Our customer is a hobby brand that sells through toy shops and online. Its buyers are beginners, teenagers and parents who want aerial pictures on walks and holidays. They need a folding camera quadcopter with satellite positioning that goes into a day bag with its propellers on, opens by hand without tools, and holds its place in the air while they look at the picture.

Most returns come from hard landings, broken propellers and arms that go slack. The arms must therefore stay put both open and folded, and a propeller or motor must be replaceable with a small screwdriver. The user swaps the battery in the field without tools and must not be able to insert it upside down. It charges from the micro-USB lead packed by the brand. The camera is aimed by hand, from level to straight down, also while the craft stands on the ground. Lights must show the craft's attitude at dusk.

It flies outdoors in dry weather and light wind, from grass, sand or paving.

| Need | Target or limit |
|---|---|
| Yearly volume | 100,000 |
| Take-off mass | 180 g target, 250 g limit |
| Nominal supply | 7.4 V |
| Average power in flight | 30 W |
| Flight time | 16 min |
| Open, over turning propellers | at most 350 x 350 mm |
| Folded, propellers on | at most 165 x 220 x 60 mm |
| Static thrust at 7.4 V | at least 1.5 times the weight |
| Force at the rotor axis to fold or unfold an arm | 1.5 to 3 N |
| Landing on one leg | three times the weight of a 250 g craft |
| Camera tilt | 0 to 90° down |

**Design reasoning**

**Four arms that must fold into 165 mm**

The folded length decides the layout. Rotors on a 176 mm square with 141 mm propellers sweep 317 mm, inside the 350 mm limit, with 35 mm between discs.

My first thought is to hinge each arm at the body's side. At 57° to the body, that arm is (88 - 25) / sin 57° = 75 mm long. With a pod of 13.75 mm radius, two of them end to end take 2 x (75 + 13.75) = 178 mm, over the limit before the hinges are added. They would have to lie at two heights, with unlike legs.

So I hinge at mid-length. A fixed stub leaves the body and carries the hinge at x ±61.9, y ±47.7. The outer arm is 48 mm from hinge to rotor and folds 128° toward the middle. The folded pods on one side then stand 28.1 mm apart at their axes, which leaves 0.6 mm between them. All four arms lie at one height.

The price is that the propellers share one height too. The user has to turn them parallel while folding. At 50° to the body their centre lines lie 28.1 x sin 50° = 21.5 mm apart, more than the widest chord of 17.5 mm.

**Large, slow propellers from small motors**

I estimate 206 g: body 67, battery 59, arms with rotors 77, camera 3. Each rotor carries 52 g in hover. I expect 4.8 mN m at 5,900 rpm, so 4.8 mN m x 618 rad/s = 3 W at each shaft and 12 W in all. Propellers of 75 mm turned directly would need 12 x 141 / 75 = 23 W at the shafts, and motor losses would take that past 30 W.

A coreless brushed motor of 8.5 x 20 mm cannot turn the large propeller directly: it gives about 1.3 mN m at 1 A. Gears of 14 and 74 teeth, module 0.3, multiply torque by 5.3. At 90% efficiency the rotor gets 6 mN m at 1 A and 12 mN m at 2 A, against 4.8 in hover and 7.9 at full thrust, which is therefore for short spells only. A direct brushless motor is the real rival. It needs a three-phase controller for each rotor, and I have not costed that exchange.

The motor could lie along the arm, but its can is thicker than the 8 mm arm and it would need an angled gear. I stand it upright, 13.2 mm inboard of the rotor, and let its housing be the leg. Propeller wash enters the pod, runs down the can and leaves through two 3.7 mm holes in the foot. Sand can follow through the pod's 1.2 mm slots to the gears, so a mesh must be tried there.

One carrier of glass-filled nylon (PA6-GF30) holds motor and rotor bearings, so a single moulding sets the gears' centre distance. Two 2 x 5 x 2.5 bearings sit 9.5 mm apart between centres. Only their outer rings are pressed; the 1.99 mm shaft slides through, so no press force crosses the balls. The shaft's head takes the lift. The gear is acetal, the pinion nylon.

**A hinge that clicks and passes four wires**

Full rotor torque of 7.9 mN m plus 1 g sideways on 19 g at 45 mm asks about 0.016 N m of an open arm. A friction hinge could hold that, but does not draw the arm home against its stop. I use an acetal leaf whose nose drops into one of two notches in the arm's root. I estimate 0.09 N m open and 0.12 folded, which is 1.9 and 2.5 N at 48 mm. The leaf's strain is about 1.2% between notches and half that at rest. Acetal relaxes under standing strain: losing a quarter leaves 1.4 N open, so the aged force must be worked out and the leaf stiffened to suit.

Landing sets the hinge's strength. Three times 250 g is 7.4 N, acting 35.3 mm from the hinge. The arm has 0.15 mm of end play between two thrust rings 11.4 mm across, so it tilts onto their rims before it binds on the journals. The upper rim takes 7.4 x (35.3 + 5.7) / 11.4 = 27 N. With the stub's other screw, 23 mm inboard, as pivot, the hinge screw pulls 27 x 28.7 / 23 = 34 N. Over 4.9 mm of 1.7 mm thread that is 34 / (π x 1.7 x 4.9) = 1.3 MPa, against about 20 MPa in shear for ABS, before the screw's preload.

Lower shell and deck each carry half of every stub and a journal. The hinges lie 156 mm apart on the diagonal, and the two mouldings may shrink differently by 0.28 mm, so the eight spigots between them have 0.3 mm of play.

Two motor leads and two light leads run through each arm. They are laid in an open comb, pass between hub and fence, and reach a slack loop in the stub. Folding winds them 128° round a 4.6 mm radius, about 10 mm, which the loop gives.

**Body, camera and battery**

At this volume all the structural plastics are injection moulded. Most outside walls get 1.5° of draft, and most edges where mould halves shut on each other get 3°. The shells are ABS 1.2 mm thick, the arms 1.1 mm. Propellers are polypropylene, which bends in a strike. The lenses are milky polycarbonate and the battery case flame-retardant ABS.

The camera turns on two trunnions with an O-ring squeezed from 1.0 to 0.8 mm on each side. Its axis is 18.4 mm up and its front reaches 16 mm, so it clears the ground by 2.4 mm when it looks down. On the way there its lower corner, 16.4 mm from the axis, passes 2.0 mm above the ground. For grass and sand the feet must grow: the folded height leaves 60 - 53.5 = 6.5 mm for that, and a trial has to show whether it is enough or the camera's axis must rise as well. The model below still stands on the short feet, still has the two-cell battery and the 206 g layout, and is not to be released until their length is settled and the buyer has answered on the mass. The Wi-Fi board sits in the same mount under the belly. The positioning module goes in the nose, under plastic and facing the sky; it also helps to balance the battery, which sits aft.

Two 1,300 mAh cells in series give 7.4 V and 9.6 Wh. The pack slides in from the tail. One rail, 10.8 mm off centre, refuses it upside down, and a tongue in its floor latches in the belly. Its front end carries the micro-USB socket, so it is charged outside the craft.

**Building and opening it**

Each arm is finished first: light leads up through the lower half, drive in from above, foot screwed on from below, leads into the comb, upper half on. Detents and arms drop into the lower shell and the deck closes all four hinges. Then come the positioning module, main board, plugs, top shell, camera unit, propellers and battery. One screw releases a propeller. A motor change means taking off the battery, propeller, camera unit, top shell, board and deck and opening the arm, but no soldering, because each motor has its own plug. The can is a press fit in the carrier, so whether a small screwdriver frees it has to be tried.

**Check against the brief**

| Target | Verdict |
|---|---|
| 100,000 a year | moulding suits it; tools not costed |
| Mass 180 g, limit 250 g | target missed by about 26 g; limit met at about 206 g |
| 7.4 V | met, two cells in series |
| 30 W average | to be tested; hover estimated at 22 W |
| 16 min | to be tested; 85% of 9.6 Wh at 30 W gives 16.3 min |
| Open, 350 mm | met, 317 mm |
| Folded, 165 x 220 x 60 mm | met, 149 x 199 x 53.5 mm, with propellers parallel at 50° |
| Thrust 1.5 times weight | to be tested; 4 x 85 / 206 = 1.65 estimated |
| Fold force 1.5 to 3 N | to be tested; 1.9 and 2.5 N estimated when new, but the open force may age below 1.5 N |
| One-leg landing | to be tested; hinge thread worked out above, preload and the rest of the arm to be worked out before release |
| Tilt 0 to 90° | missed on grass and sand, where 2.0 mm of clearance is too little; met in the air and on flat paving (2.0 mm less 0.5 of hinge play), with a stop at each end |
| Lights at dusk | to be tested; front and rear switch separately, LED colours still to be chosen |
| Holding place in light wind | to be tested in flight |

The thrust figure holds at 7.4 V only. Near 6.6 V the rotors lose about a tenth of their speed, and the ratio falls to roughly 1.35. Other weak spots are brush wear, the narrow gap between folded pods, and the deep strip-down for a motor. Brush life needs a test and the gap a tolerance sum, with slimmer pods if they can touch. The mass would come down first through the battery, at the expense of flight time. But 26 g is more than one of its two 23 g cells, and the 16 minutes have only 0.3 to spare, so I ask the buyer: may 206 g stand, or is a much shorter flight worth the 180 g?

design.py (build123d, millimetres) builds the pieces and their assembly, and ends with product, the parts list, where each made piece names the folder of its shop programs. Its other words: bodies: what moves as one, the first standing still; joins: how the copies of a body hold; joints: a tree, each at 0 in the pose drawn; after: joints that move first; holds_by: the pair that keeps a setting, or hand, or load; stops: copies that meet at the end of a range; couples: gears, screws, belts and cables; followers: pushed along until they touch; cables: drawn only; order: each copy with the way it comes from, and how far; show: about six seconds of the product at work; comes_out: pulls right out; bends: pressed aside as the other moves; limbs: a latch, tab or flap that bends as part of its piece; yearly: how many are made in a year; spec: the ratings, loads, sizes and flows of such a product; drives: what moves each axis; tools: tool points with their payload; balances: it walks, flies, swims or balances. Part 1 of 3:

FILE: design.py
"""Folding GPS camera quadcopter with four geared rotors. The nose points to -x; the origin lies on the floor between the rotors."""
import functools
import math

from build123d import *


# Mouldings and screws
WALL = 1.1
RIB = 1.0
DRAFT = 1.5  # degrees, outside walls
FINE = 0.6  # degrees, bosses, ribs and bores
SHUT_OFF = 3  # degrees, edges of the openings in which a mould's halves shut on each other
COVE, ROOT = 0.55, 0.3  # radii: inside corners between walls, and roots of ribs and bosses
GATE_ROOM = 0.6  # for what is left of a gate
PLAY = 0.2  # between mouldings that move
SCREW = 1.7  # thread-forming screws
PILOT = 1.3
CLEAR = 1.9
HEAD_ROOM = 3.7
BOSS = 3.8  # takes a screw's thread
WELL = 5.8  # takes a screw's head, and the tip of the boss opposite
SEAT = 1.4  # plastic under a screw's head
SPIGOT = 0.8  # depth of that tip in the well
SEAM = 31  # height at which shells, stubs and arms part

# Axes
ROTOR = 88  # along and across, from the middle
ARM_ANGLE = 57  # to the body's axis
ARM = 48  # hinge to rotor
FOLD = 128
HINGE_X = ROTOR - ARM * math.cos(math.radians(ARM_ANGLE))
HINGE_Y = ROTOR - ARM * math.sin(math.radians(ARM_ANGLE))
CORNERS = {"front right": (-1, 1), "rear right": (1, 1), "front left": (-1, -1), "rear left": (1, -1)}
PROP_ANGLES = {"front right": 44, "rear right": 62.5, "front left": 34.5, "rear left": 17}
TILT_X, TILT_Z, TILT = -62, 18.4, 90  # camera

# Top shell: x, half width at the seam, height over the seam
NOSE, NOSE_R = -75.6, 91
TAIL, TAIL_DEPTH = 69.4, 12
CANOPY = [(-80, 15.5, 12.4), (-74, 18.5, 13), (-67, 21, 13.7), (-58, 23.3, 14.2), (-48, 24.6, 14.7), (-35, 25.3, 15), (-15, 25.5, 15), (10, 25.3, 14.8), (32, 24.4, 14.1), (45, 22.6, 13.2), (TAIL - TAIL_DEPTH, 20.9, 11.6)]
CROWN = [(1, 0), (0.97, 0.81), (0.93, 1.05), (0.42, 1.04)]  # control points of half a section, as parts of its half width and height
CANOPY_WALL = 1.2
PANEL_WALL, PANEL_GAP, PANEL_Z, LEDGE = 1.05, 0.2, 39, 2
PANEL = [(-82, 14.2), (-60, 13.6), (-40, 12.9), (-20, 12), (0, 10.5), (11, 9.2), (21, 7.1), (28, 4), (32.3, 0)]  # half the outline of the centre panel
TAIL_FACET, FACET_BEVEL, FACET_DEPTH, FACET_FOOT = [(42, 45.8), (72, 23)], 30, 0.5, 34.5  # a sunk vee with bevelled sides: x and height of the line where the bevels meet
BUTTON = [(-26.2, 0, 2.3), (-33.3, 6, 2.2), (-33.3, -6, 2.2)]  # corners: x, y, radius
BUTTON_DISH = [(-26.7, 0, 0.9), (-32.2, 4.1, 0.9), (-32.2, -4.1, 0.9)]
BUTTON_TOP, BUTTON_SEAT, BUTTON_PLAY = 46.2, 43.6, 0.4  # the play keeps the stacked tolerances off the switch
BODY_SCREWS = [(x, side * y) for x, y in ((-66.5, 14), (-9, 20.2), (16, 20.2)) for side in (1, -1)]
PILOT_DEPTHS = [depth for depth in (9.2, 10.4, 10) for _ in range(2)]

# Lower shell: x, half width of the belly
BELLY, CHIN, CHIN_X, HULL_END, HULL_WALL = 11.5, 25.5, -53, 60.5, 1.2
BELLY_PLAN = [(-80, 14.5), (-68, 17.6), (-54, 19), (-35, 19.4), (30, 19.4), (HULL_END, 18.9), (65, 18.2)]
FLANK = [(SEAM, 0, 0), (CHIN, 0.04, 0.12), (20, 0.42, 0.2), (15.5, 0.85, 0.25), (13, 1, 0.4), (12, 1, 0.9), (BELLY, 1, 1.9)]  # height, part of the way in to the belly, rounding
FRAMES = (-44.5, 34, 44, 55.6)  # ribs that take the stubs' walls and keels down to the belly
BULKHEAD_X, WELL_MOUTH = -19.7, 22
VENTS, VENT_PITCH, VENT = 8, 3.6, (20, 1.8)
VENT_X = (-5, 17.5, 40)
CAMERA_PORT = (-23, -12.5)  # for the camera's cable
SCALLOP_X, SCALLOP_Y, SCALLOP_TOP = 56.5, 13.3, 24  # room for the fingers that pull the battery

# Stubs, along u from the hinge outward; +v is the side to which the arm folds
STUB = [(0, 0, 8.7), (-45, 0, 11.4)]
STUB_TOP, STUB_CROWN = 38.3, 26
STUB_SCREW, STUB_SEAT = (-23, 3), SEAM - SPIGOT - SEAT
KEEL, KEEL_W = [(-21, 2.2), (-33, 0.9)], 2
GUIDE_TOP, GUIDE_PIN = 34.5, 1.8  # the leads lie between a pin and the screw's collar
STUB_PLAY, STUB_CLEAR = 0.3, 2.1  # round the eight spigots and their screws: deck and lower shell shrink unlike by 0.28 over the hinges' diagonal
POST, POST_STEP, POST_TIP, POST_TOP = 5.5, 33, 3.4, 35.8  # each half of the stub has its own journal; they meet at the step
HUB, COLLAR, END_PLAY, HINGE_SEAT = 7.5, 11.4, 0.15, 36.9
SHOULDER = 3.5  # the arm's walls begin here, and the stub's wall ends here as the open stop
CAM_R, CAM_WALL, FENCE_END = 6.4, 1, 215
CAM_PLAN = [(0, 0, CAM_R), (6, 0, CAM_R)]
LEAF_ANGLE, LEAF_NOSE, LEAF_PRELOAD, LEAF_SWING = 234, 0.8, 0.5, 254  # the nose lies at the first angle and gives way along the second
NOTCHES = [(LEAF_ANGLE, 0.5, 58, -45), (LEAF_ANGLE - FOLD, 0.5, -18, 60)]  # open and folded: angle, depth, slope of the flank that holds and of the other
LEAF_TIP, LEAF_KNEE, LEAF_TAIL, LEAF_H = 0.7, (-14.5, -0.9, 1.5), 0.9, 4.1  # radii along the leaf, and its height
LEAF_PEG, PEG = (-23.5, -5), 3.4
DECK_MOUTH = [(-80, 19), (0, 19), (70, 13.5)]  # where the stubs end inside the top shell

# Drive
MODULE, PINION_TEETH, GEAR_TEETH, SHIFT, BACKLASH = 0.3, 14, 74, 0.25, 0.1
RATIO = GEAR_TEETH / PINION_TEETH
MOTOR_U = ARM - MODULE * (PINION_TEETH + GEAR_TEETH) / 2
MOTOR_D, MOTOR_L, MOTOR_SHAFT, MOTOR_E = 8.5, 20, 1, 6.9
MOTOR_Z = 30.8  # its front face
PINION_Z, PINION_FACE, PINION_L, PINION_HUB = 32, 3.6, 5.5, 2.6
GEAR_Z, GEAR_FACE, GEAR_WEB, GEAR_HUB = 32.6, 2.5, 1.1, 5
GEAR_HOLES, GEAR_HOLE, GEAR_HOLE_R = 6, 4.6, 6.4
FLATS, FLATS_Z, HUB_TOP, GEAR_GATE = 3.8, 44, 47.5, 1.6  # the gate lies on the hub's top, so far from the axis
SHAFT, SHAFT_L, SHAFT_HEAD, KNURL, KNURL_L = 2, 20, (3.2, 0.8), 1.9, 7  # the knurl's crests stay under 2, to pass the bearings
BEARING_D, BEARING_W, BALL, BALL_RACE = 5, 2.5, 0.8, 1.7  # MR52: 2 x 5 x 2.5
SHAFT_SLIP, BEARING_PRESS = 0.01, 0.02  # the shaft slides through the inner rings; only the outer rings are pressed
TUBE, TUBE_Z = 7.2, (19.5, 31.5)
SLEEVE, SLEEVE_Z, SLEEVE_SLIT = 10.6, (23.5, 31.7), 4.2
PRESS, MOTOR_PRESS = 0.05, 0.1
MOTOR_END = MOTOR_Z - MOTOR_L

# Outer arm and pod, along u
ARM_HALF, ARM_EDGE = 4, 0.7
ARM_TOP, ARM_BOTTOM = SEAM + ARM_HALF, SEAM - ARM_HALF
ARM_PLAN = [(0, 0, 8), (MOTOR_U, 0, 6.8)]
ARM_SCREWS, ARM_SEAT, ARM_SPIGOT = (12.5, 21.5), 28.4, 1.4
LIP, LIP_TOP = (16, 31.5), 33.4
LEAD, LIGHT_LEAD, LEAD_Z = 0.8, 0.6, 32.8  # the motor's pair lies over this height, the light's under it
COMB_U, COMB_V, COMB_GRIP = 17, -3.5, 0.1  # an open, stepped slot that squeezes each pair so much
POD_R, POD_TOP = 13.75, 37.6
CAP_R, CAP_RING, CAP_TOP, CAP_HOLE = 6.5, 4.8, 38.4, 3.8
POD_SLOT_R, POD_SLOT, POD_SLOT_ARC, POD_HOLE = 8.3, 1.2, 62, 8.6
FOOT_SCREW_V = 10.2
INLET_U, INLET_V, INLET = 42.4, 3.6, 4.4  # the propeller's wash passes down the motor
FLOOR_SLOT_R, FLOOR_SLOT, FLOOR_SLOT_ARC = 9, 4, 84
FOOT_VENT_U, FOOT_VENT_V, FOOT_VENT = 41.4, 3.1, 3.8
PAD, PAD_H, PAD_U = 7, 1.5, MOTOR_U + 0.5
# Foot: height, centre and radius of the bowl, radius of the leg, radius of the blend between them
FOOT = [(ARM_BOTTOM, ARM, 13.6, 6.85, 2.5), (22, 47.9, 13.1, 6.75, 4), (17, 47.5, 11.8, 6.65, 7), (13, 45.6, 9.4, 6.55, 11), (9.5, 40.3, 7, 6.35, 18), (6, 36.6, 5.9, 5.85, 24), (1, 35.6, 4.9, 4.9, 30)]
FOOT_ROOM = [(ARM_BOTTOM + 1, ARM, 12.65, 5.85, 3.5), (22, 47.9, 12.05, 5.73, 5), (17.4, 47.5, 10.8, 5.64, 8), (13.8, 45.6, 8.5, 5.55, 12), (10.4, 40.3, 6, 5.4, 19), (6.55, 36.5, 4.9, 4.88, 25), (2.5, 35.7, 4.1, 4.1, 31)]
LENS_U, LENS, LENS_FLANGE, LENS_Z, LENS_DEPTH, LENS_WALL = 50.6, 9.6, 11.6, 15.4, 6, 1.1
LIGHT_D, LIGHT_T, LIGHT_PAD, LIGHT_FLAT = 11.4, 0.8, (2.6, 1.5), 5.1  # the flat keys board and lens in the foot
LIGHT_Z, LENS_GATE = LENS_Z + RIB, LENS_FLANGE / 2 - GATE_ROOM

# Propeller: radius, chord, rise of the leading edge over the trailing edge, thickness
PROP_R, PROP_Z = 70.5, 49.5
BLADE = [(2, 8.6, 3.4, 2), (9, 10.6, 5.2, 1.8), (16, 14.8, 6.6, 1.6), (24, 17.5, 7, 1.5), (35, 16.3, 4.7, 1.35), (50, 13.6, 2.7, 1.15), (64, 11, 1.7, 1), (67.5, 10.2, 1.5, 1), (69.5, 8.4, 1.2, 0.95), (PROP_R, 4.6, 0.65, 0.9)]
BLADE_EDGE, CAMBER = 0.55, 0.045
PROP_HUB, PROP_RECESS, PROP_TOP, PROP_SEAT = 10.5, 7, 53.5, 49.3
PROP_NECK, PROP_BOTTOM, PROP_SHOULDER = 7.4, 39, 46

# Camera and its mount
CAMERA_REACH, CAMERA_W, CAMERA_R = 16, 17, 6.5
TRUNNION, TRUNNION_BORE, TRUNNION_END = 6, 3.4, 11.6
ORING_CORD, ORING_GAP = 1, 0.8
BARREL, SENSOR_X, SENSOR = 7, -6, (0.8, 14, 9.6)
MOUNT_W, MOUNT_Z, MOUNT_END, CHEEK_R = 17.5, 4.5, -18, 8
MOUNT_SCREWS = [(-37, 13.4), (-37, -13.4)]
WIFI_X, WIFI, WIFI_Z = -38, (24, 18.6, 0.8), 9
WIFI_SCREWS = [(-9.6, 7), (9.6, -7)]
FLOW_X, FLOW = 5, 6

# Boards
DECK_TOP, DECK_WINDOWS = SEAM + WALL, [(-41.5, 19.5, 26), (-12, 32, 21.2), (17, 20, 21.2), (40.6, 20, 22), (58.8, 9, 16)]  # x, length, width
DECK_SLOT_AT, DECK_SLOT, CABLE_NOTCH = (3.5, 17), (17, 7), (-25, 8, 18.4)  # the notch: x, length, depth from the middle
BOARD_X, BOARD_W, BOARD_T, BOARD_Z, BOARD_R = (-39, 30), 32, 0.8, 35.2, 1.5
BOARD_SCREWS = [(x, side * 12.8) for x in (-11.5, 18.5) for side in (1, -1)]
DECK_BEAMS = [(-30.4, BOARD_Z), (29.1, BOARD_Z), (52.4, 37.2)]  # x and top: they join the stubs' walls from side to side; the first backs the board under the switch
BOARD_HOLE = 2
BOARD_TOP = BOARD_Z + BOARD_T
SWITCH_X, SWITCH_H, SWITCH_TRAVEL = -29, 4.3, 0.25
ARM_SOCKET_Y, LIGHT_SOCKET_Y, SIDE_SOCKET_X = 11.5, 3.2, -19
PH2, PH_PITCH = (5.9, 7.6, 4.8), 2  # JST PH, two poles, side entry: width, depth, height
SH2, SH4, SH6, SH_PITCH = (4, 4.25, 2.9), (6, 4.25, 2.9), (8, 4.25, 2.9), 1  # JST SH
PLUG_HEAD = 1.6
SHIELD_AT, SHIELD = (3, 0), (28, 15, 3)
BARO_AT, BARO_FOAM, BARO_WINDOW = (-17.5, 4), (8, 2), 4
AERIAL_AT = (22.3, 0)
GPS_X, GPS = -61.5, 18
TAPE, TAPE_R = (16, 1), 1.5

# Battery
PACK_X, PACK_W, PACK_HALF, PACK_WALL = -17, 33.2, 8.9, 1
PACK_Z = BELLY + HULL_WALL + PLAY + PACK_HALF
PACK_PLAN = [(PACK_X + 2, 2 - PACK_W / 2, 2), (59.5, 8 - PACK_W / 2, 8), (48.8, 0, 20), (59.5, PACK_W / 2 - 8, 8), (PACK_X + 2, PACK_W / 2 - 2, 2)]
CELL, CELL_X = (58, 30, 7), 22
CELL_STOP = CELL_X + CELL[0] / 2 + 1
GUARD_X, GUARD = -10.2, (1, 28.6, 13)  # the protection board
POWER_Y, POWER, POWER_PITCH, POWER_PIN = -5, (10.2, 5.2), 5, 2
PLUG_HALF, PIN_L, PIN_TIP, PIN_MOUTH = 2.4, 5, 0.8, 3.2  # tapered pins find countersunk sockets from 1.2 aside
PLUG_TAIL, TAIL_HOLE = 1.2, 1.3
PLUG_TAILS = [(BULKHEAD_X, POWER_Y + side * POWER_PITCH / 2) for side in (1, -1)]
USB_Y, USB = 8, (7.5, 2.6)  # micro USB
TONGUE_X, TONGUE_W, TONGUE_T, TONGUE_BED = (48, 64.5), 13, 1.5, 41  # the floor is as thick as the tongue from its bed on
BARB_X, BARB, BARB_L, CATCH_PLAY, LATCH_LIFT = 57, 1.1, 3.4, 0.3, 8
THUMB_PAD = 3.4  # 2 proud of the belly
GRIPS, GRIP_DEPTH = [(58, 17.6), (60.2, 17.9), (62.4, 18.2)], 7  # ribs on the tray's sides: x, reach
RAIL_Y, RAIL, RAIL_FLARE = -10.8, (1, 1.1), 1  # one rail, off centre, guides the pack and refuses it upside down
WELD_RIDGE = (0.6, 0.35)  # foot and height of the energy director
CELL_PAD = (24, 6, 2)


def lean(height, degrees):
    return abs(height) * math.tan(math.radians(degrees))


def polar(radius, degrees, centre=(0, 0)):
    return centre[0] + radius * math.cos(math.radians(degrees)), centre[1] + radius * math.sin(math.radians(degrees))


def between(rows, x):
    """The row at x, on curves through the rows that never overshoot them."""
    rates = [[(v - u) / (b[0] - a[0]) for u, v in zip(a, b)] for a, b in zip(rows, rows[1:])]
    slopes = [rates[0], *([2 * p * q / (p + q) if p * q > 0 else 0 for p, q in zip(a, b)] for a, b in zip(rates, rates[1:])), rates[-1]]
    k = min(max(sum(r[0] <= x for r in rows) - 1, 0), len(rows) - 2)
    h = rows[k + 1][0] - rows[k][0]
    t = (x - rows[k][0]) / h
    return [(1 + 2 * t) * (1 - t) ** 2 * a + t * (1 - t) ** 2 * h * p + t * t * (3 - 2 * t) * b + t * t * (t - 1) * h * q for a, b, p, q in zip(rows[k], rows[k + 1], slopes[k], slopes[k + 1])]


def evenly(rows, count):
    """So many rows at even steps along the given ones: a loft through uneven sections bulges."""
    run = [0]
    for a, b in zip(rows, rows[1:]):
        run.append(run[-1] + math.dist(a, b))
    return [between([(s, *r) for s, r in zip(run, rows)], run[-1] * k / (count - 1))[1:] for k in range(count)]


def belt(circles, z=0, inset=0):
    """The outline that a belt takes round circles (x, y, radius), anticlockwise."""
    circles = [(Vector(x, y, z), max(r - inset, 0.05)) for x, y, r in circles]
    normals = []
    for (a, ra), (b, rb) in zip(circles, circles[1:] + circles[:1]):
        normals.append(math.atan2((b - a).Y, (b - a).X) - math.acos((ra - rb) / (b - a).length))
    rim = lambda circle, angle: circle[0] + Vector(math.cos(angle), math.sin(angle)) * circle[1]
    edges = []
    for k, circle in enumerate(circles):
        start, end = normals[k - 1], normals[k]
        edges.append(Edge.make_three_point_arc(rim(circle, start), rim(circle, start + (end - start) % math.tau / 2), rim(circle, end)))
        edges.append(Edge.make_line(rim(circle, end), rim(circles[(k + 1) % len(circles)], end)))
    return Wire(edges)


def corners(x0, x1, y0, y1, r):
    return [(x0 + r, y0 + r, r), (x1 - r, y0 + r, r), (x1 - r, y1 - r, r), (x0 + r, y1 - r, r)]


def drafted(circles, z0, z1, inset=0, draft=DRAFT, edge=0):
    """A belt outline at z0, drawn to z1 with draft; its far edge may be rounded."""
    solid = Solid.make_loft([belt(circles, z0, inset), belt(circles, z1, inset + lean(z1 - z0, draft))], ruled=True)
    return solid.fillet(edge, solid.edges().group_by(Axis.Z)[-1 if z1 > z0 else 0]) if edge else solid


def block(x0, x1, y0, y1, z0, z1, draft=FINE):
    """A rib or window: its rectangle at z0, narrowing toward z1."""
    ring = lambda z, d: Wire.make_polygon([(x0 + d, y0 + d, z), (x1 - d, y0 + d, z), (x1 - d, y1 - d, z), (x0 + d, y1 - d, z)])
    return Solid.make_loft([ring(z0, 0), ring(z1, lean(z1 - z0, draft))], ruled=True)


def prism(points, z0, z1, draft=FINE):
    """An outline at z0, narrowing toward z1."""
    outline = Wire.make_polygon([(x, y, z0) for x, y in points])
    return Solid.make_loft([outline, outline.offset_2d(-lean(z1 - z0, draft), Kind.INTERSECTION).moved(Pos(0, 0, z1 - z0))], ruled=True)


def post(at, z0, z1, d, draft=FINE):
    """A boss or hole: d across at z0, narrowing toward z1; with a negative draft it widens."""
    plane = Plane((*at, z0), x_dir=(1, 0, 0), z_dir=(0, 0, z1 - z0))
    if not draft:
        return Solid.make_cylinder(d / 2, abs(z1 - z0), plane)
    return Solid.make_cone(d / 2, d / 2 - lean(z1 - z0, draft), abs(z1 - z0), plane)


def rooted(feature, z, radius=ROOT):
    """A boss or rib with a round root where it stands on a floor at z. What lay under the floor is left off."""
    box = feature.bounding_box()
    plate = block(box.min.X - 2, box.max.X + 2, box.min.Y - 2, box.max.Y + 2, z, box.min.Z - 1, 0)
    both = plate.fuse(feature)
    return both.fillet(radius, [e for f in both.faces() for w in f.inner_wires() for e in w.edges() if abs(e.center().Z - z) < 0.001]).cut(plate).solids()[0]


def turned(points, at=(0, 0)):
    """A profile of (radius, z) revolved about an upright axis."""
    return Solid.revolve(Face(Wire.make_polygon([(r, 0, z) for r, z in points])), 360, Axis.Z).moved(Location((*at, 0)))


def pilot(at, mouth, floor):
    """The hole of a thread-forming screw, with its lead-in."""
    way, taper = math.copysign(1, floor - mouth), lean(floor - mouth, FINE) / 2
    return turned([(0, mouth), (SCREW / 2, mouth), (PILOT / 2 + taper, mouth + way * 0.3), (PILOT / 2 - taper, floor), (0, floor)], at)


def screw_well(at, outside, seat, top, spigot=0, play=0.1, clear=CLEAR):
    """From below: room for a screw's head up to its seat, the hole for its shank, and a socket for the boss opposite."""
    mouth = (BOSS + play) / 2 + lean(spigot, FINE)
    socket = [(clear / 2, top - spigot), ((BOSS + play) / 2, top - spigot), (mouth, top - 0.3), (mouth + 0.15, top)] if spigot else [(clear / 2, top)]
    return turned([(0, outside), (HEAD_ROOM / 2 + lean(seat - outside, FINE), outside), (HEAD_ROOM / 2, seat), (clear / 2, seat), *socket, (0, top)], at)


def well_slot(at, top, grow=0):
    """It opens a screw's well to the side, where a sloping wall would leave only a feather edge."""
    (x, y), half = at, HEAD_ROOM / 2 + 0.1 + grow
    return block(x - half, x + half, *sorted((y, y + math.copysign(6, y))), top + grow, 5, -FINE)


def arc_slot(centre, radius, middle, span, width, z0, z1):
    with BuildPart() as slot:
        with BuildSketch(Plane.XY.offset(z0)):
            SlotArc(Edge.make_three_point_arc(*(polar(radius, middle + k * span / 2, centre) for k in (-1, 0, 1))), width)
        extrude(amount=z1 - z0)
    return slot.part


def rod(start, way, d, length):
    return Solid.make_cylinder(d / 2, length, Plane(start, z_dir=way))


def one(part):
    """The builder's part as a single solid."""
    (solid,) = part.part.solids()
    return solid


def heading(corner):
    sx, sy = CORNERS[corner]
    return math.degrees(math.atan2(sy * (ROTOR - HINGE_Y), sx * (ROTOR - HINGE_X)))


def hand(corner):
    """1 where the arm folds anticlockwise and its rotor turns clockwise, else -1."""
    return math.prod(CORNERS[corner])


def arm_place(corner):
    sx, sy = CORNERS[corner]
    return Location((sx * HINGE_X, sy * HINGE_Y, 0), (0, 0, heading(corner)))


def at_stubs(*shapes):
    """Shapes drawn for one stub, on all four."""
    return [arm_place(c) * (s if hand(c) > 0 else s.mirror(Plane.XZ)) for c in CORNERS for s in shapes]


# Skin


def nose_cone(inset=0):
    """The bowed nose: it leans back over and under the seam, and ends in a facet at the top."""
    r = NOSE_R - inset
    return turned([(0, 0), (r - 3, 0), (r, SEAM), (r - 0.9, 41.4 - inset / 2), (r - 12, 48.6 - inset / 2), (0, 48.6 - inset / 2)], (NOSE + NOSE_R, 0))


def canopy_rows(inset=0):
    *_, (x, half, high) = rows = [(x, half - inset, high - inset) for x, half, high in CANOPY]
    dome = [(x + (TAIL_DEPTH - inset) * math.sqrt(1 - f * f), half * f * (1 - 0.02 * (1 - f)), high * (f - 0.25 * f * math.sqrt(1 - f * f))) for f in (0.95, 0.87, 0.75, 0.6, 0.45, 0.3, 0.15)]
    return rows + dome


@functools.cache
def canopy_body(inset=0):
    """The top shell's outside, or a body that lies so far under it. It reaches below the seam."""
    base, wires = SEAM - 1 - inset, []
    for x, half, high in evenly(canopy_rows(inset), 30):
        points = [(x, half * y, base + (SEAM + high - base) * z) for y, z in CROWN]
        points += [(x, -y, z) for x, y, z in reversed(points)]
        wires.append(Wire([Edge.make_bezier(*points), Edge.make_line(points[-1], points[0])]))
    return Solid.make_loft(wires).intersect(nose_cone(inset)).solids()[0]


def seam_half(x):
    """Half the body's width at the seam."""
    return between(canopy_rows(), min(x, HULL_END))[1] - 0.05 - 0.25 * max(x - HULL_END, 0)


def hull_end():
    """Behind this the battery forms the tail."""
    return block(HULL_END + lean(SEAM + 1 - BELLY, SHUT_OFF - FINE), 90, -60, 60, SEAM + 1, 0, -SHUT_OFF)


def hull_point(x, level, inset):
    """Where a row of FLANK passes x, so far inside the hull."""
    z, part, rounding = level
    z += inset * (1 - (z - BELLY) / (SEAM - BELLY)) ** 6 + (z - BELLY) / (SEAM - BELLY) * inset / 2
    return x, seam_half(x) * (1 - part) + between(BELLY_PLAN, x)[1] * part - rounding * (1 - inset / 2) - inset * (1 + 0.4 * part * (1 - part)), z


def mirrored_wire(side):
    """A curve through points on the right, closed with its like on the left."""
    other = [(x, -y, z) for x, y, z in reversed(side)]
    return Wire([Edge.make_spline(side), Edge.make_line(side[-1], other[0]), Edge.make_spline(other), Edge.make_line(other[-1], side[0])])


@functools.cache
def hull_body(inset=0):
    """The lower shell's outside, or a body that lies so far inside it, open at the top and the tail."""
    xs = [-80 + (HULL_END + 3 + 80) * k / 16 for k in range(17)]
    wires = [mirrored_wire([hull_point(x, level, inset) for x in xs]) for level in evenly(FLANK, 14)]
    chin = block(-120, CHIN_X + inset, -60, 60, CHIN + inset, 0, -DRAFT)
    body = Solid.make_loft(wires).intersect(nose_cone(inset)).solids()[0].cut(chin)
    return (body if inset else body.cut(hull_end())).solids()[0]


@functools.cache
def stub_top(inset=0, draft=DRAFT):
    """A stub's crowned upper half. With more draft it keeps its width at the crown's edge."""
    crown = Solid.make_cylinder(STUB_CROWN - inset, 90, Plane((-70, 0, STUB_TOP - STUB_CROWN), x_dir=(0, 0, -1), z_dir=(1, 0, 0)))
    body = drafted(STUB, SEAM, STUB_TOP + 1, inset - lean(STUB_TOP - 2 - SEAM, draft - DRAFT), draft).intersect(crown).solids()[0]
    return body if inset else body.fillet(0.8, [e for e in body.edges() if e.bounding_box().min.Z > SEAM + 1])


def swing(z0, z1):
    """The room that an arm sweeps between the halves of its stub. Its two ends are the stops."""
    (_, _, r0), (u1, _, r1) = ARM_PLAN
    folded = lambda u, v: polar(math.hypot(u, v), math.degrees(math.atan2(v, u)) + FOLD)
    more = lean(ARM_HALF - ARM_EDGE, SHUT_OFF - DRAFT)  # the folded arm meets the stop at its rounded edges
    return prism([(SHOULDER, -14), (14, -14), (14, 30), folded(u1, r1 + more), folded(0, r0 + more), (SHOULDER, 0)], z0, z1, SHUT_OFF)


def deck_mouth():
    """The room between the inner ends of the upper stubs."""
    ring = lambda z, d: Wire.make_polygon([(x, -y - d, z) for x, y in DECK_MOUTH] + [(x, y + d, z) for x, y in reversed(DECK_MOUTH)])
    return Solid.make_loft([ring(SEAM - 1, 0), ring(STUB_TOP + 2, lean(STUB_TOP + 3 - SEAM, SHUT_OFF))], ruled=True)


def pear(z, centre, bowl, leg, blend):
    """A section of the foot: bowl and leg, with a hollow blend on each side."""
    apart = centre - MOTOR_U
    along = ((leg + blend) ** 2 - (bowl + blend) ** 2 + apart**2) / (2 * apart)
    hollow = Vector(MOTOR_U + along, math.sqrt((leg + blend) ** 2 - along**2), z)
    a, b = (Vector(u, 0, z) + (hollow - Vector(u, 0, z)).normalized() * r for u, r in ((centre, bowl), (MOTOR_U, leg)))
    mid = hollow + ((a + b) / 2 - hollow).normalized() * blend
    over = lambda p: Vector(p.X, -p.Y, z)
    arcs = [(over(a), (centre + bowl, 0, z), a), (a, mid, b), (b, (MOTOR_U - leg, 0, z), over(b)), (over(b), over(mid), over(a))]
    return Wire([Edge.make_three_point_arc(*arc) for arc in arcs])


@functools.cache
def foot_body(depth=0):
    """The foot's outside (0), its room (1), or a body between them."""
    rows = [[u + (v - u) * depth for u, v in zip(a, b)] for a, b in zip(FOOT, FOOT_ROOM)]
    return Solid.make_loft([pear(*between(rows[::-1], rows[0][0] + (rows[-1][0] - rows[0][0]) * k / 13)) for k in range(14)])


def blade_lines(row, way):
    """Leading edge, middle and trailing edge of a blade section's mean line. way: 1 anticlockwise, -1 clockwise."""
    r, chord, rise, _ = row
    return [Vector(r, way * chord / 2, PROP_Z + rise / 2), Vector(r, way * chord / 10, PROP_Z + rise / 10 + CAMBER * chord), Vector(r, -way * chord / 2, PROP_Z - rise / 2)]


def blade_rows():
    return evenly(BLADE, 26)


def blade(way):
    wires = []
    for row in blade_rows():
        top, under = ([p + Vector(0, 0, side * t / 2) for p, t in zip(blade_lines(row, way), (BLADE_EDGE, row[3], BLADE_EDGE))] for side in (1, -1))
        wires.append(Wire([Edge.make_spline(top, parameters=[0, 0.4, 1]), Edge.make_line(top[2], under[2]), Edge.make_spline(under[::-1], parameters=[0, 0.6, 1]), Edge.make_line(under[0], top[0])]))
    return Solid.make_loft(wires)


def teeth(count, shift):
    """The outline of an involute spur gear, with a tooth on +x."""
    pitch = MODULE * count / 2
    base, tip, root = pitch * math.cos(math.radians(20)), pitch + MODULE * (0.9 + shift), pitch - MODULE * (1.25 - shift)
    involute = lambda r: math.tan(a := math.acos(min(base / r, 1))) - a
    thick = MODULE * (math.pi / 2 + 2 * shift * math.tan(math.radians(20))) - BACKLASH / 2
    half = lambda r: math.degrees(thick / (2 * pitch) + involute(pitch) - involute(r))
    low, edges = max(root, base), []
    for k in range(count):
        a, step = 360 * k / count, 360 / count
        flank = lambda side, turn: [polar(r, turn + side * half(r)) for r in (low, (low + tip) / 2, tip)]
        up, down, after = flank(-1, a), flank(1, a)[::-1], flank(-1, a + step)
        edges += [Edge.make_three_point_arc(*up), Edge.make_line(up[2], down[0]), Edge.make_three_point_arc(*down)]
        edges.append(Edge.make_three_point_arc(down[2], polar(root, a + step / 2), after[0]) if root < base else Edge.make_line(down[2], after[0]))
    return Face(Wire(edges))


# Body


def panel_prism(grow, z=PANEL_Z):
    """The centre panel's outline, so much larger, drawn up through the shell."""
    side = []
    for before, (x, y), after in zip(PANEL[:1] + PANEL, PANEL[:-1], PANEL[1:]):
        side.append(polar(grow, 90 + math.degrees(math.atan2(after[1] - before[1], after[0] - before[0])), (x, y)))
    side.append((PANEL[-1][0] + 1.4 * grow, 0))
    with BuildPart() as prism:
        with BuildSketch(Plane.XY.offset(z)):
            with BuildLine():
                Spline(side)
                Spline([(x, -y) for x, y in side])
                Line(side[0], (side[0][0], -side[0][1]))
            make_face()
        extrude(amount=12)
    return prism.part


def tail_facet(grow=0):
    vees = [Wire.make_polygon([(x, 0, z - grow), *((x, y, z - grow + lean(y, FACET_BEVEL)) for y in (45, -45))]) for x, z in TAIL_FACET]
    return Solid.make_loft(vees, ruled=True).split(Plane.XY.offset(FACET_FOOT - grow), Keep.TOP)


def stub_notches():
    """The top shell's openings for the four stubs."""
    return [s.cut(deck_mouth()) for s in at_stubs(stub_top(-PLAY, SHUT_OFF))]


def make_top_shell():
    bed = PANEL_WALL + 0.05
    with BuildPart() as shell:
        add(canopy_body())
        add(panel_prism(PANEL_GAP).cut(canopy_body(bed)), mode=Mode.SUBTRACT)
        add(tail_facet().cut(canopy_body(FACET_DEPTH)), mode=Mode.SUBTRACT)
        # The room, less the ledge under the panel, the backing of the facet and the screw bosses
        ledge = panel_prism(PANEL_GAP + WALL, PANEL_Z - RIB).cut(canopy_body(bed + RIB))
        backing = tail_facet(RIB).cut(canopy_body(FACET_DEPTH + WALL))
        add(canopy_body(CANOPY_WALL).cut(ledge).cut(backing).cut(*[post(at, SEAM - 4, 50, BOSS - 2 * lean(4, 1), -1) for at in BODY_SCREWS]), mode=Mode.SUBTRACT)
        split(bisect_by=Plane.XY.offset(SEAM), keep=Keep.TOP)
        add(panel_prism(-LEDGE).intersect(block(-62, 40, -20, 20, SEAM, 55, 0)).solids(), mode=Mode.SUBTRACT)
        add([pilot(at, SEAM, SEAM + depth) for at, depth in zip(BODY_SCREWS, PILOT_DEPTHS)], mode=Mode.SUBTRACT)  # cored to the wall, against sink marks
        add(stub_notches(), mode=Mode.SUBTRACT)
    return one(shell)


def make_centre_panel():
    with BuildPart() as panel:
        add(canopy_body())
        add(panel_prism(-PANEL_GAP, PANEL_Z + 0.1), mode=Mode.INTERSECT)
        add(canopy_body(PANEL_WALL).cut(drafted(BUTTON, BUTTON_SEAT, 50, -1.2, -FINE)), mode=Mode.SUBTRACT)  # leaves the button's collar
        add(drafted(BUTTON, BUTTON_SEAT - 1, 50, -PLAY, 0), mode=Mode.SUBTRACT)
    return one(panel)


def make_power_button():
    seat = BUTTON_SEAT - BUTTON_PLAY
    flange = seat - RIB
    with BuildPart() as button:
        add(drafted(BUTTON, seat, BUTTON_TOP, edge=0.4))
        add(drafted(BUTTON, seat, flange, -1.1))  # keeps it in the shell
        add(drafted(BUTTON, flange, BUTTON_TOP - 1.4, RIB), mode=Mode.SUBTRACT)
        add(post((SWITCH_X, 0), BOARD_TOP + SWITCH_H, BUTTON_TOP - 1, 2, -FINE))
        add(drafted(BUTTON_DISH, BUTTON_TOP, BUTTON_TOP - 0.4, draft=60), mode=Mode.SUBTRACT)
    return one(button)


def stub_keel(floor):
    """A rib along the lower stub, from the screw's well to the hull."""
    run = Vector(KEEL[1]) - Vector(KEEL[0])
    return Location(KEEL[0], math.degrees(math.atan2(run.Y, run.X))) * block(0, run.length, -KEEL_W / 2, KEEL_W / 2, floor, SEAM)


def leaf_nose():
    """The centre of the detent's nose as moulded, deeper than the open notch lets it lie."""
    return polar(-LEAF_PRELOAD, LEAF_SWING, polar(CAM_R - NOTCHES[0][1] + LEAF_NOSE, LEAF_ANGLE))


def leaf_rest(floor):
    """A rib from the stub's wall, over which the detent's knee bends."""
    u, v, r = LEAF_KNEE
    return drafted([(u, v - r - 0.1 - WALL / 2, WALL / 2), (u, -8.7, WALL / 2)], SEAM - 0.1, floor, draft=-FINE)


def hinge_post(floor):
    """The lower journal, with the tip that enters the upper one."""
    r, tip = POST / 2, POST_TIP / 2
    top = r - lean(POST_STEP - floor, FINE)
    return turned([(0, floor), (r, floor), (top, POST_STEP - 0.3), (top - 0.3, POST_STEP), (tip, POST_STEP), (tip, POST_TOP - 0.3), (tip - 0.3, POST_TOP), (0, POST_TOP)])


def scallops():
    """They bare the battery's sides at the tail."""
    with BuildPart() as room:
        with BuildSketch(Plane.XZ):
            add(Face(belt([(SCALLOP_X + 3 + lean(SCALLOP_TOP - 1 - BELLY, SHUT_OFF), SCALLOP_TOP - 3, 3), (SCALLOP_X + 3, BELLY - 2, 3), (80, BELLY - 2, 3), (80, SCALLOP_TOP - 3, 3)])))
        extrude(amount=30, both=True)
        add(block(40, 90, -SCALLOP_Y, SCALLOP_Y, SCALLOP_TOP + 1, 0, SHUT_OFF), mode=Mode.SUBTRACT)
    return room.part.solids()


def saddle_fingers():
    """They reach from the chin into the cheeks and close the camera's bearings."""
    inner = CAMERA_W / 2 + ORING_GAP + 0.1
    fingers = [block(TILT_X - TRUNNION / 2, TILT_X + TRUNNION / 2, *sorted((side * inner, side * (inner + 1.3))), CHIN + 0.5, TILT_Z + 2.4) for side in (1, -1)]
    return [f.cut(rod((TILT_X, -20, TILT_Z), (0, 1, 0), TRUNNION + PLAY, 40)) for f in fingers]


def hull_slots(grow=0):
    return [well_slot(at, WELL_MOUTH, grow) for at in BODY_SCREWS if at[0] > CHIN_X]


def hull_skin():
    """Hull and lower stubs as one solid, with a cove under the chin and round each stub."""
    hull, stubs = hull_body(), at_stubs(drafted(STUB, SEAM, CHIN, edge=0.8))
    skin = hull.fuse(*stubs)
    roots = [e for e in new_edges(hull, *stubs, combined=skin) if e.center().Z < SEAM - 1]
    return skin.fillet(COVE, [*roots, skin.edges().sort_by_distance((CHIN_X, 0, CHIN))[0]])


def hull_room():
    """The room in the lower shell, with its corners at the nose and the chin rounded."""
    room = hull_body(HULL_WALL)
    return room.fillet(COVE, [e for e in room.edges() if e.bounding_box().max.X < CHIN_X + 3 and e.bounding_box().min.Z < SEAM])


def hull_rib(x):
    """A wall across the hull. The room on each side ends in a round root, which runs out just inside the hull's own wall."""
    rooms = []
    for way in (1, -1):
        wires = []
        for along, inward in (polar(-ROOT, angle, (ROOT, ROOT - 0.05)) for angle in (15, 40, 65, 90)):
            face = x + way * (HULL_WALL / 2 - 0.03 + along)
            side = [hull_point(face, level, HULL_WALL + inward) for level in evenly(FLANK, 14)]
            wires.append(mirrored_wire([(face + way * lean(SEAM + 1 - z, FINE), y, z) for _, y, z in side]))
        rooms.append(Solid.make_loft(wires))
    half = HULL_WALL / 2 + ROOT - 0.1
    return block(x - half, x + half, -30, 30, SEAM, BELLY, -FINE).intersect(hull_body(HULL_WALL / 3)).solids()[0].cut(*rooms)


def make_lower_shell():
    floor, bay = BELLY + HULL_WALL, PACK_W / 2 + 0.3
    stub_floor = ARM_BOTTOM - PLAY
    with BuildPart() as stub:  # what stands on a stub's floor
        add([post((0, 0), stub_floor, ARM_BOTTOM, COLLAR, 0).cut(post(leaf_nose(), stub_floor, ARM_BOTTOM, 4 * LEAF_NOSE, 0)), rooted(hinge_post(stub_floor), ARM_BOTTOM)])
        add([rooted(post(STUB_SCREW, SEAM, stub_floor, WELL + PLAY, -FINE), stub_floor), post(STUB_SCREW, SEAM, GUIDE_TOP, WELL + PLAY), rooted(stub_keel(stub_floor), stub_floor), leaf_rest(stub_floor)])
        # The detent's peg tapers to the leads' guide pin
        peg, pin = PEG / 2 + 0.05, GUIDE_PIN / 2
        add(turned([(0, stub_floor), (peg, stub_floor), (peg - 0.04, SEAM - 0.6), (pin, SEAM + 0.4), (pin - 0.04, GUIDE_TOP), (0, GUIDE_TOP)], LEAF_PEG))
    with BuildPart() as inside:
        add([post(at, SEAM, BELLY, WELL, -FINE) for at in BODY_SCREWS] + hull_slots(HULL_WALL))
        add([rooted(post(at, floor + 4.6, BELLY, BOSS, -FINE), floor) for at in MOUNT_SCREWS])
        for side in (1, -1):  # ribs tie the wells to the wall
            add([block(x - HULL_WALL / 2, x + HULL_WALL / 2, *sorted((side * y, side * 30)), SEAM, BELLY, -FINE) for x, y in BODY_SCREWS[::2]])
    with BuildPart() as bulkhead:  # with the battery's stops and the slot for its plug
        add(hull_rib(BULKHEAD_X))
        add(block(BULKHEAD_X - 2, BULKHEAD_X + 2, 2.5, 11.5, BELLY + 5, SEAM + 1, -FINE), mode=Mode.SUBTRACT)  # air
        add([block(BULKHEAD_X, PACK_X - 0.1, y - HULL_WALL / 2, y + HULL_WALL / 2, PACK_Z + 3, floor - 0.2, -FINE) for y in (-13.5, 13.5)])
        add(block(BULKHEAD_X - 2, BULKHEAD_X + 2, POWER_Y - 4.2, POWER_Y + 4.2, PACK_Z - POWER[1] / 2 - PLAY, SEAM + 1, -FINE), mode=Mode.SUBTRACT)
        add(block(BULKHEAD_X - 2, BULKHEAD_X + 2, POWER_Y - 4.2, POWER_Y + 4.2, SEAM - 2, SEAM + 1, -25), mode=Mode.SUBTRACT)  # lead-in
    with BuildPart() as frames:  # the rear ones also guide the battery, and are ramped toward the tail
        add([hull_rib(x) for x in FRAMES])
        edge = [(-3, bay + 0.15), (-0.2, bay + 0.15), (3, bay + 2.55)]
        add([prism([(x + u, v) for u, v in edge] + [(x + u, -v) for u, v in reversed(edge)], SEAM, BELLY) for x in FRAMES], mode=Mode.SUBTRACT)
    with BuildPart() as shell:
        add(hull_skin())
        add(hull_room().cut(inside.part), mode=Mode.SUBTRACT)
        add(at_stubs(drafted(STUB, SEAM, stub_floor, WALL, edge=COVE), swing(SEAM, stub_floor)), mode=Mode.SUBTRACT)
        add([s.cut(hull_body(HULL_WALL / 2)) for s in at_stubs(stub.part)])
        add([bulkhead.part, frames.part])
        add(at_stubs(pilot((0, 0), POST_TOP, stub_floor + 0.2), screw_well(STUB_SCREW, CHIN, STUB_SEAT, GUIDE_TOP, GUIDE_TOP - SEAM + SPIGOT, STUB_PLAY, STUB_CLEAR)), mode=Mode.SUBTRACT)
        add(scallops(), mode=Mode.SUBTRACT)
        add(rooted(drafted([(PACK_X + 4, RAIL_Y, RAIL[0] / 2), (HULL_END - 1.2, RAIL_Y, RAIL[0] / 2)], floor, floor + RAIL[1], draft=0), floor))
        add(saddle_fingers())
        add(block(TILT_X - 10, TILT_X - 8, -3, 3, CHIN + 0.5, TILT_Z + CAMERA_R - 0.1))  # the camera's stop at level
        add([screw_well(at, BELLY, SEAM - SEAT, SEAM) for at in BODY_SCREWS] + hull_slots(), mode=Mode.SUBTRACT)
        add([pilot(at, BELLY, floor + 5) for at in MOUNT_SCREWS], mode=Mode.SUBTRACT)
        with BuildSketch(Plane.XY.offset(BELLY)):
            with Locations([(x, 0) for x in VENT_X]):
                with GridLocations(0, VENT_PITCH, 1, VENTS):
                    SlotOverall(*VENT)
            with Locations((WIFI_X, 0)):
                RectangleRounded(26, 20, 2)  # air for the WiFi board
            with Locations(CAMERA_PORT):
                RectangleRounded(4, 7, 1)
            with Locations((BARB_X - BARB_L / 2, 0)):
                Rectangle(BARB_L + 2 * CATCH_PLAY, TONGUE_W)  # the battery's latch catches here
        extrude(amount=HULL_WALL + 0.1, mode=Mode.SUBTRACT)
    return one(shell)


def deck_plate():
    xs = [NOSE + 3.5 + (TAIL - NOSE - 8.5) * k / 24 for k in range(25)]
    side = [(x, between(canopy_rows(CANOPY_WALL), x)[1] - 0.3) for x in xs]
    other = [(x, -y) for x, y in reversed(side)]
    with BuildPart() as plate:
        with BuildSketch(Plane.XY.offset(SEAM)):
            with BuildLine():
                Spline(side)
                ThreePointArc(side[-1], (TAIL - CANOPY_WALL - 1, 0), other[0])
                Spline(other)
                ThreePointArc(other[-1], (NOSE + CANOPY_WALL + PLAY + GATE_ROOM, 0), side[0])
            make_face()
        extrude(amount=WALL)
    return plate.part


def make_deck():
    cap = ARM_TOP + PLAY
    with BuildPart() as stub:
        add(stub_top())
        add([stub_top(WALL), swing(SEAM, cap)], mode=Mode.SUBTRACT)
        # The upper journal, ribbed to a ring that takes the arm's lift
        ring, roof, r = ARM_TOP + END_PLAY, STUB_TOP - 0.9, POST / 2
        add(post((0, 0), ring, roof, COLLAR, 0).cut(post((0, 0), ring, roof, COLLAR - 2 * RIB, 0)))
        add([block(0.5 - COLLAR / 2, COLLAR / 2 - 0.5, -RIB / 2, RIB / 2, cap + 0.2, roof, 0).rotate(Axis.Z, a) for a in (0, 90)])
        add(turned([(0, POST_STEP), (r - 0.25, POST_STEP), (r - 0.02, POST_STEP + 0.3), (r, cap + 0.2), (r + 0.4, cap + 0.6), (r + 0.4, roof), (0, roof)]))
        add(post(STUB_SCREW, SEAM - SPIGOT, roof, BOSS, -FINE))
        add([post((0, 0), HINGE_SEAT, STUB_TOP + 1, HEAD_ROOM + 0.4, -FINE), post((0, 0), POST_TOP, HINGE_SEAT, STUB_CLEAR, 0), pilot(STUB_SCREW, SEAM - SPIGOT, STUB_TOP - 1.6)], mode=Mode.SUBTRACT)
        socket = (POST_TIP + STUB_PLAY) / 2
        add(turned([(0, POST_STEP), (socket + 0.15, POST_STEP), (socket, POST_STEP + 0.3), (socket, POST_TOP), (0, POST_TOP)]), mode=Mode.SUBTRACT)  # takes the post's tip
    with BuildPart() as deck:
        add(deck_plate())
        add([s.cut(deck_mouth()) for s in at_stubs(stub_top(WALL / 2))], mode=Mode.SUBTRACT)
        add([s.cut(deck_mouth()) for s in at_stubs(stub.part)])
        add([block(x - WALL / 2, x + WALL / 2, -20, 20, top, DECK_TOP, -FINE).intersect(deck_mouth()).solids()[0] for x, top in DECK_BEAMS])
        add([post(at, BOARD_Z, DECK_TOP, BOSS, -FINE) for at in BOARD_SCREWS])
        add([pilot(at, BOARD_Z, SEAM) for at in BOARD_SCREWS], mode=Mode.SUBTRACT)
        with BuildSketch(Plane.XY.offset(SEAM)):
            with Locations(BODY_SCREWS):
                Circle(BOSS / 2 + PLAY)
            x, length, y = CABLE_NOTCH
            with Locations((x, -y)):
                RectangleRounded(length, 10, 1, align=(Align.CENTER, Align.MAX))  # passes the camera cable's plug
            for x, length, width in DECK_WINDOWS:  # air for the board and the battery; the battery plug passes down the second
                with Locations((x, 0)):
                    RectangleRounded(length, width, 3)
            with Locations([(DECK_SLOT_AT[0], side * DECK_SLOT_AT[1]) for side in (1, -1)]):
                SlotOverall(*DECK_SLOT)
        extrude(amount=WALL, mode=Mode.SUBTRACT)
    return one(deck)


def make_detent():
    """A leaf of even stress: its eye sits on a peg, its knee on a rib, and its nose in the arm's cam. It is turned over for the other hand."""
    nose = (*leaf_nose(), LEAF_NOSE)
    tip = (*polar(1, LEAF_ANGLE, nose), LEAF_TIP)
    u, v, r = LEAF_KNEE
    with BuildPart() as detent:
        with BuildSketch() as leaf:
            add([Face(belt(ends)) for ends in ([nose, tip], [tip, LEAF_KNEE], [LEAF_KNEE, (*LEAF_PEG, LEAF_TAIL)])])
            with Locations(LEAF_PEG):
                Circle(PEG / 2 + RIB)
            for hollow, radius in (((u, v - r), 0.6), (polar(1, LEAF_ANGLE - 50, nose), 0.3), *((polar(PEG / 2 + RIB, a, LEAF_PEG), 0.6) for a in (0, 50))):
                fillet(leaf.vertices().sort_by_distance((*hollow, 0))[0], radius)
            with Locations(LEAF_PEG):
                Circle(PEG / 2, mode=Mode.SUBTRACT)
        extrude(amount=LEAF_H / 2, both=True)
    return one(detent)


# Arms


def arm_channel(z, inset=0):
    return drafted(ARM_PLAN, SEAM, z, inset, edge=0 if inset else ARM_EDGE)


def arm_root(z):
    """What is taken from round the hinge, so that the arm's two shoulders stand free."""
    return block(-12, SHOULDER, -12, 12, SEAM, z, -SHUT_OFF)


def pod(z, inset=0, edge=0):
    body = post((ARM, 0), SEAM, z, 2 * (POD_R - inset), DRAFT)
    return body.fillet(edge, body.edges().group_by(Axis.Z)[-1 if z > SEAM else 0]) if edge else body


def arm_bore(z0, z1):
    """The bore about a journal, with its lead-in at z1."""
    r = (POST + PLAY) / 2 - lean(z1 - z0, FINE) / 2
    mouth = r + lean(z1 - z0, FINE)
    return turned([(0, z0), (r, z0), (mouth, z1 - math.copysign(0.3, z1 - z0)), (mouth + 0.3, z1), (0, z1)])


def cam_notch(angle, depth, holds, back):
    """A vee for the detent's nose, which bears on one flank and clears the other. It flares below, to ride over the nose in assembly."""
    a, b = (Vector(polar(1, angle + slope)) for slope in (holds, back))
    nose = Vector(polar(CAM_R - depth + LEAF_NOSE, angle))
    rings = []
    for z, flare in ((SEAM, 0), (ARM_BOTTOM + 0.7, 0.04), (ARM_BOTTOM, 0.04 + LEAF_PRELOAD)):
        p, q = a.dot(nose) - LEAF_NOSE - flare, b.dot(nose) - LEAF_NOSE - 0.15 - flare
        apex = ((p * b.Y - q * a.Y) / a.cross(b).Z, (q * a.X - p * b.X) / a.cross(b).Z)
        rings.append(Wire.make_polygon([(*apex, z), *((*polar(4, angle + slope - math.copysign(90, slope), apex), z) for slope in (holds, back))]))
    return Solid.make_loft(rings, ruled=True)


def cam_spoke(angle, width, top):
    """It backs the cam's ring from the hub."""
    return block(HUB / 2 - 0.5, CAM_R - 0.5, -width / 2, width / 2, top, ARM_BOTTOM + WALL, -FINE).rotate(Axis.Z, angle)


def lead_fence(top):
    """It keeps the leads on the hub and out of the open stop, and pushes them back into the stub as the arm unfolds."""
    r = CAM_R - CAM_WALL / 2
    with BuildPart() as fence:
        with BuildSketch(Plane.XY.offset(SEAM)):
            with BuildLine() as middle:
                Line((SHOULDER + WALL - CAM_WALL / 2, -r), (0, -r))
                CenterArc((0, 0), r, 270, FENCE_END - 270)
            SlotArc(middle.wire(), CAM_WALL)
        extrude(amount=top - SEAM)
    return fence.part


def air_inlets(z0, z1):
    return [post((INLET_U, side * INLET_V), z0, z1, INLET, 0) for side in (1, -1)]

def make_arm_upper():
    motor = (MOTOR_U, 0)
    with BuildPart() as cap:
        add(post(motor, ARM_TOP - 1, POD_TOP, 2 * CAP_R, DRAFT))
        fillet(cap.edges().group_by(Axis.Z)[-1], 0.6)
        add(turned([(0, POD_TOP - 0.5), (CAP_RING, POD_TOP - 0.5), (CAP_RING - 0.1, CAP_TOP - 0.3), (CAP_RING - 0.4, CAP_TOP), (0, CAP_TOP)], motor))
    with BuildPart() as arm:
        add([arm_channel(ARM_TOP), pod(POD_TOP, edge=1.5), cap.part])
        add(turned([(0, POD_TOP - 0.5), (POD_SLOT_R + 2.6, POD_TOP - 0.5), (POD_SLOT_R + 1.7, POD_TOP + 0.4), (0, POD_TOP + 0.4)], (ARM, 0)))
        add([arm_channel(ARM_TOP - WALL, WALL), pod(POD_TOP - WALL, WALL, 0.5), post(motor, SEAM, POD_TOP - WALL, 2 * (CAP_R - WALL), DRAFT), post(motor, POD_TOP - WALL, CAP_TOP - WALL, 2 * (CAP_RING - WALL), 0)], mode=Mode.SUBTRACT)
        add(arm_root(ARM_TOP), mode=Mode.SUBTRACT)
        add(drafted(CAM_PLAN, ARM_TOP - WALL, ARM_TOP, draft=0))
        add([post((u, 0), SEAM - ARM_SPIGOT, ARM_TOP - WALL, BOSS, -FINE) for u in ARM_SCREWS])
        add(turned([(0, ARM_TOP - 0.25), (0.4, ARM_TOP - 0.25), (0.8, ARM_TOP), (0, ARM_TOP)], (10.4, 0)), mode=Mode.SUBTRACT)  # dimple
        add([arm_bore(ARM_TOP - WALL, ARM_TOP), *(pilot((u, 0), SEAM - ARM_SPIGOT, ARM_TOP - RIB) for u in ARM_SCREWS)], mode=Mode.SUBTRACT)
        add([post((ARM, 0), SEAM, CAP_TOP + 1, POD_HOLE, 0), post(motor, SEAM, CAP_TOP + 1, CAP_HOLE, 0)], mode=Mode.SUBTRACT)
        # Vents over the gear and behind the motor
        add([arc_slot((ARM, 0), POD_SLOT_R, a, POD_SLOT_ARC - 10 * bool(a), POD_SLOT, ARM_TOP, CAP_TOP) for a in (0, 105, -105)], mode=Mode.SUBTRACT)
        add(arc_slot(motor, CAP_R + 1.5, 180, 56, RIB, SEAM + 1, ARM_TOP + 1), mode=Mode.SUBTRACT)
    return one(arm)


def make_arm_lower():
    floor, roof = ARM_BOTTOM + WALL, ARM_TOP - WALL
    with BuildPart() as arm:
        add([arm_channel(ARM_BOTTOM), pod(ARM_BOTTOM)])
        add(arm_root(ARM_BOTTOM), mode=Mode.SUBTRACT)
        add(drafted(CAM_PLAN, SEAM, ARM_BOTTOM, draft=FINE))
        add([drafted(ARM_PLAN, SEAM, floor, WALL, edge=COVE).cut(arm_root(floor).moved(Pos(WALL, 0))), pod(floor, WALL, 0.5), drafted(CAM_PLAN, SEAM, floor, CAM_WALL, FINE, ROOT)], mode=Mode.SUBTRACT)
        # The hub, ribbed to the first screw's well, and the cam with the detent's two notches
        add([rooted(post((0, 0), roof, floor, HUB, -FINE), floor), rooted(block(HUB / 2 - 0.5, ARM_SCREWS[0] - 2.5, -RIB / 2, RIB / 2, SEAM, floor, -FINE), floor), lead_fence(roof - 0.1)])
        add([cam_spoke(LEAF_ANGLE, 3, LEAD_Z - 1), cam_spoke(LEAF_ANGLE - FOLD / 2, RIB, SEAM), cam_spoke(LEAF_ANGLE - FOLD, 3, SEAM)])
        add([cam_notch(*notch) for notch in NOTCHES], mode=Mode.SUBTRACT)
        # Two lips locate the upper half and carry the pod's load to the screws; the leads are laid in the comb from above
        (_, _, wide), (_, _, narrow) = ARM_PLAN
        inner = wide - WALL
        lip = rooted(block(*LIP, inner - 1.25, inner - 0.1, floor, LIP_TOP), floor).fuse(block(*LIP, inner - 0.5, inner + 0.3, floor, SEAM, 0))
        lip = lip.rotate(Axis.Z, -math.degrees(math.asin((wide - narrow) / MOTOR_U)))
        comb = block(COMB_U - RIB / 2, COMB_U + RIB / 2, -5.6, -1.4, LIP_TOP + 0.3, floor, -FINE)
        steps = ((LIGHT_LEAD, LEAD_Z - LIGHT_LEAD, 0), (LEAD, LEAD_Z, 0), (LEAD, LIP_TOP, -35))
        comb = comb.cut(*(block(COMB_U - 2, COMB_U + 2, COMB_V - d + COMB_GRIP / 2, COMB_V + d - COMB_GRIP / 2, z, roof, slope) for d, z, slope in steps))
        add([lip, lip.mirror(Plane.XZ), comb])
        # Screw wells, and the openings for the carrier, the leads and the motor's air
        add([rooted(post((u, 0), SEAM, floor, WELL, -FINE), floor) for u in ARM_SCREWS])
        add([arm_bore(roof, ARM_BOTTOM), *(screw_well((u, 0), ARM_BOTTOM, ARM_SEAT, SEAM, ARM_SPIGOT) for u in ARM_SCREWS)], mode=Mode.SUBTRACT)
        add(block(MOTOR_U - 5.8, MOTOR_U, -SLEEVE_SLIT / 2, SLEEVE_SLIT / 2, ARM_BOTTOM, floor, 0), mode=Mode.SUBTRACT)
        add([*air_inlets(ARM_BOTTOM, floor), arc_slot((ARM, 0), FLOOR_SLOT_R, 0, FLOOR_SLOT_ARC, FLOOR_SLOT, ARM_BOTTOM, floor)], mode=Mode.SUBTRACT)
        add(drafted([(ARM, 0, TUBE / 2 + 0.1), (MOTOR_U, 0, SLEEVE / 2 + 0.1)], floor + COVE, ARM_BOTTOM, draft=0), mode=Mode.SUBTRACT)
        add([block(ARM - 0.9, ARM + 0.9, -5.1, 5.1, ARM_BOTTOM, floor, 0), *(post((ARM, side * FOOT_SCREW_V), ARM_BOTTOM, floor + COVE, BOSS + 0.1, 0) for side in (1, -1))], mode=Mode.SUBTRACT)
    return one(arm)


def make_arm_lower_mirrored():
    """For the two arms that fold clockwise."""
    with BuildPart() as arm:
        add(make_arm_lower())
        mirror(about=Plane.XZ, mode=Mode.REPLACE)
    return one(arm)


def sleeve_slit():
    """The motor's sleeve springs open here, and the leads rise through it."""
    return [block(MOTOR_U - 7, MOTOR_U - 1, -SLEEVE_SLIT / 2, SLEEVE_SLIT / 2, ARM_BOTTOM + WALL, z, draft) for z, draft in zip(SLEEVE_Z, (-FINE, SHUT_OFF))]


def make_carrier():
    """It holds the motor and the rotor's two bearings at the gears' centre distance. The shaft's head and the gear keep the bearings on their shoulders."""
    flange, rotor, motor = ARM_BOTTOM + WALL, (ARM, 0), (MOTOR_U, 0)
    ears = [(ARM, side * FOOT_SCREW_V) for side in (1, -1)]
    seat = (BEARING_D - BEARING_PRESS) / 2
    skirt = LIGHT_Z + LIGHT_T + 0.15  # the tube runs on round the shaft's head: it keeps the leads off that, and the light board on its lens
    with BuildPart() as carrier:
        for at, d, (z0, z1) in ((rotor, TUBE, (skirt, TUBE_Z[1])), (motor, SLEEVE, SLEEVE_Z)):
            add([post(at, flange, z0, d), post(at, flange, z1, d)])
        add([block(MOTOR_U + 4.5, ARM - 3, -0.65, 0.65, flange, z) for z in (SLEEVE_Z[0], TUBE_Z[1])])
        add(drafted([(*ears[1], BOSS / 2 + 0.1), (ARM + 1, 0, TUBE / 2 + 0.4), (*ears[0], BOSS / 2 + 0.1), (MOTOR_U + 3.5, 0, 4)], flange, flange + WALL))
        add([post(at, flange, z, BOSS) for at in ears for z in (ARM_BOTTOM + PLAY, SLEEVE_Z[1])])  # short of the foot, so that the screws clamp the arm
        add(air_inlets(flange, flange + WALL), mode=Mode.SUBTRACT)
        z0, z1 = TUBE_Z
        add(turned([(0, skirt), (seat + 0.15, skirt), (seat + 0.1, z0), (seat, z0 + 0.3), (seat, z0 + BEARING_W), (2.1, z0 + BEARING_W), (2.18, z1 - BEARING_W), (seat, z1 - BEARING_W), (seat, z1 - 0.3), (seat + 0.25, z1), (0, z1)], rotor), mode=Mode.SUBTRACT)
        z0, z1, bore = *SLEEVE_Z, (MOTOR_D - MOTOR_PRESS) / 2
        # The motor's seat has draft; four straight ribs in it grip the can
        straight = turned([(0, z0), (bore + 0.3, z0), (bore, z0 + 0.6), (bore, MOTOR_Z), (2.8, MOTOR_Z), (2.8, z1), (0, z1)], motor)
        ribs = [block(3, 6, -0.5, 0.5, z1, z0).rotate(Axis.Z, a).moved(Location(motor)) for a in (45, 135, 225, 315)]
        add([straight, post(motor, MOTOR_Z, z0, MOTOR_D + 0.06, -FINE).cut(*ribs)], mode=Mode.SUBTRACT)
        add(sleeve_slit(), mode=Mode.SUBTRACT)
        add([pilot(at, ARM_BOTTOM + PLAY, SLEEVE_Z[1]) for at in ears], mode=Mode.SUBTRACT)
    return one(carrier)


def foot_slots(grow=0):
    return [well_slot((ARM, side * FOOT_SCREW_V), FOOT[1][0], grow) for side in (1, -1)]


def light_key(z0, z1, grow=0):
    """What lies beyond the flat of the light board, the lens's flange and their seat."""
    return block(-8, -LIGHT_FLAT - grow, -5, 5, z0, z1, 0)
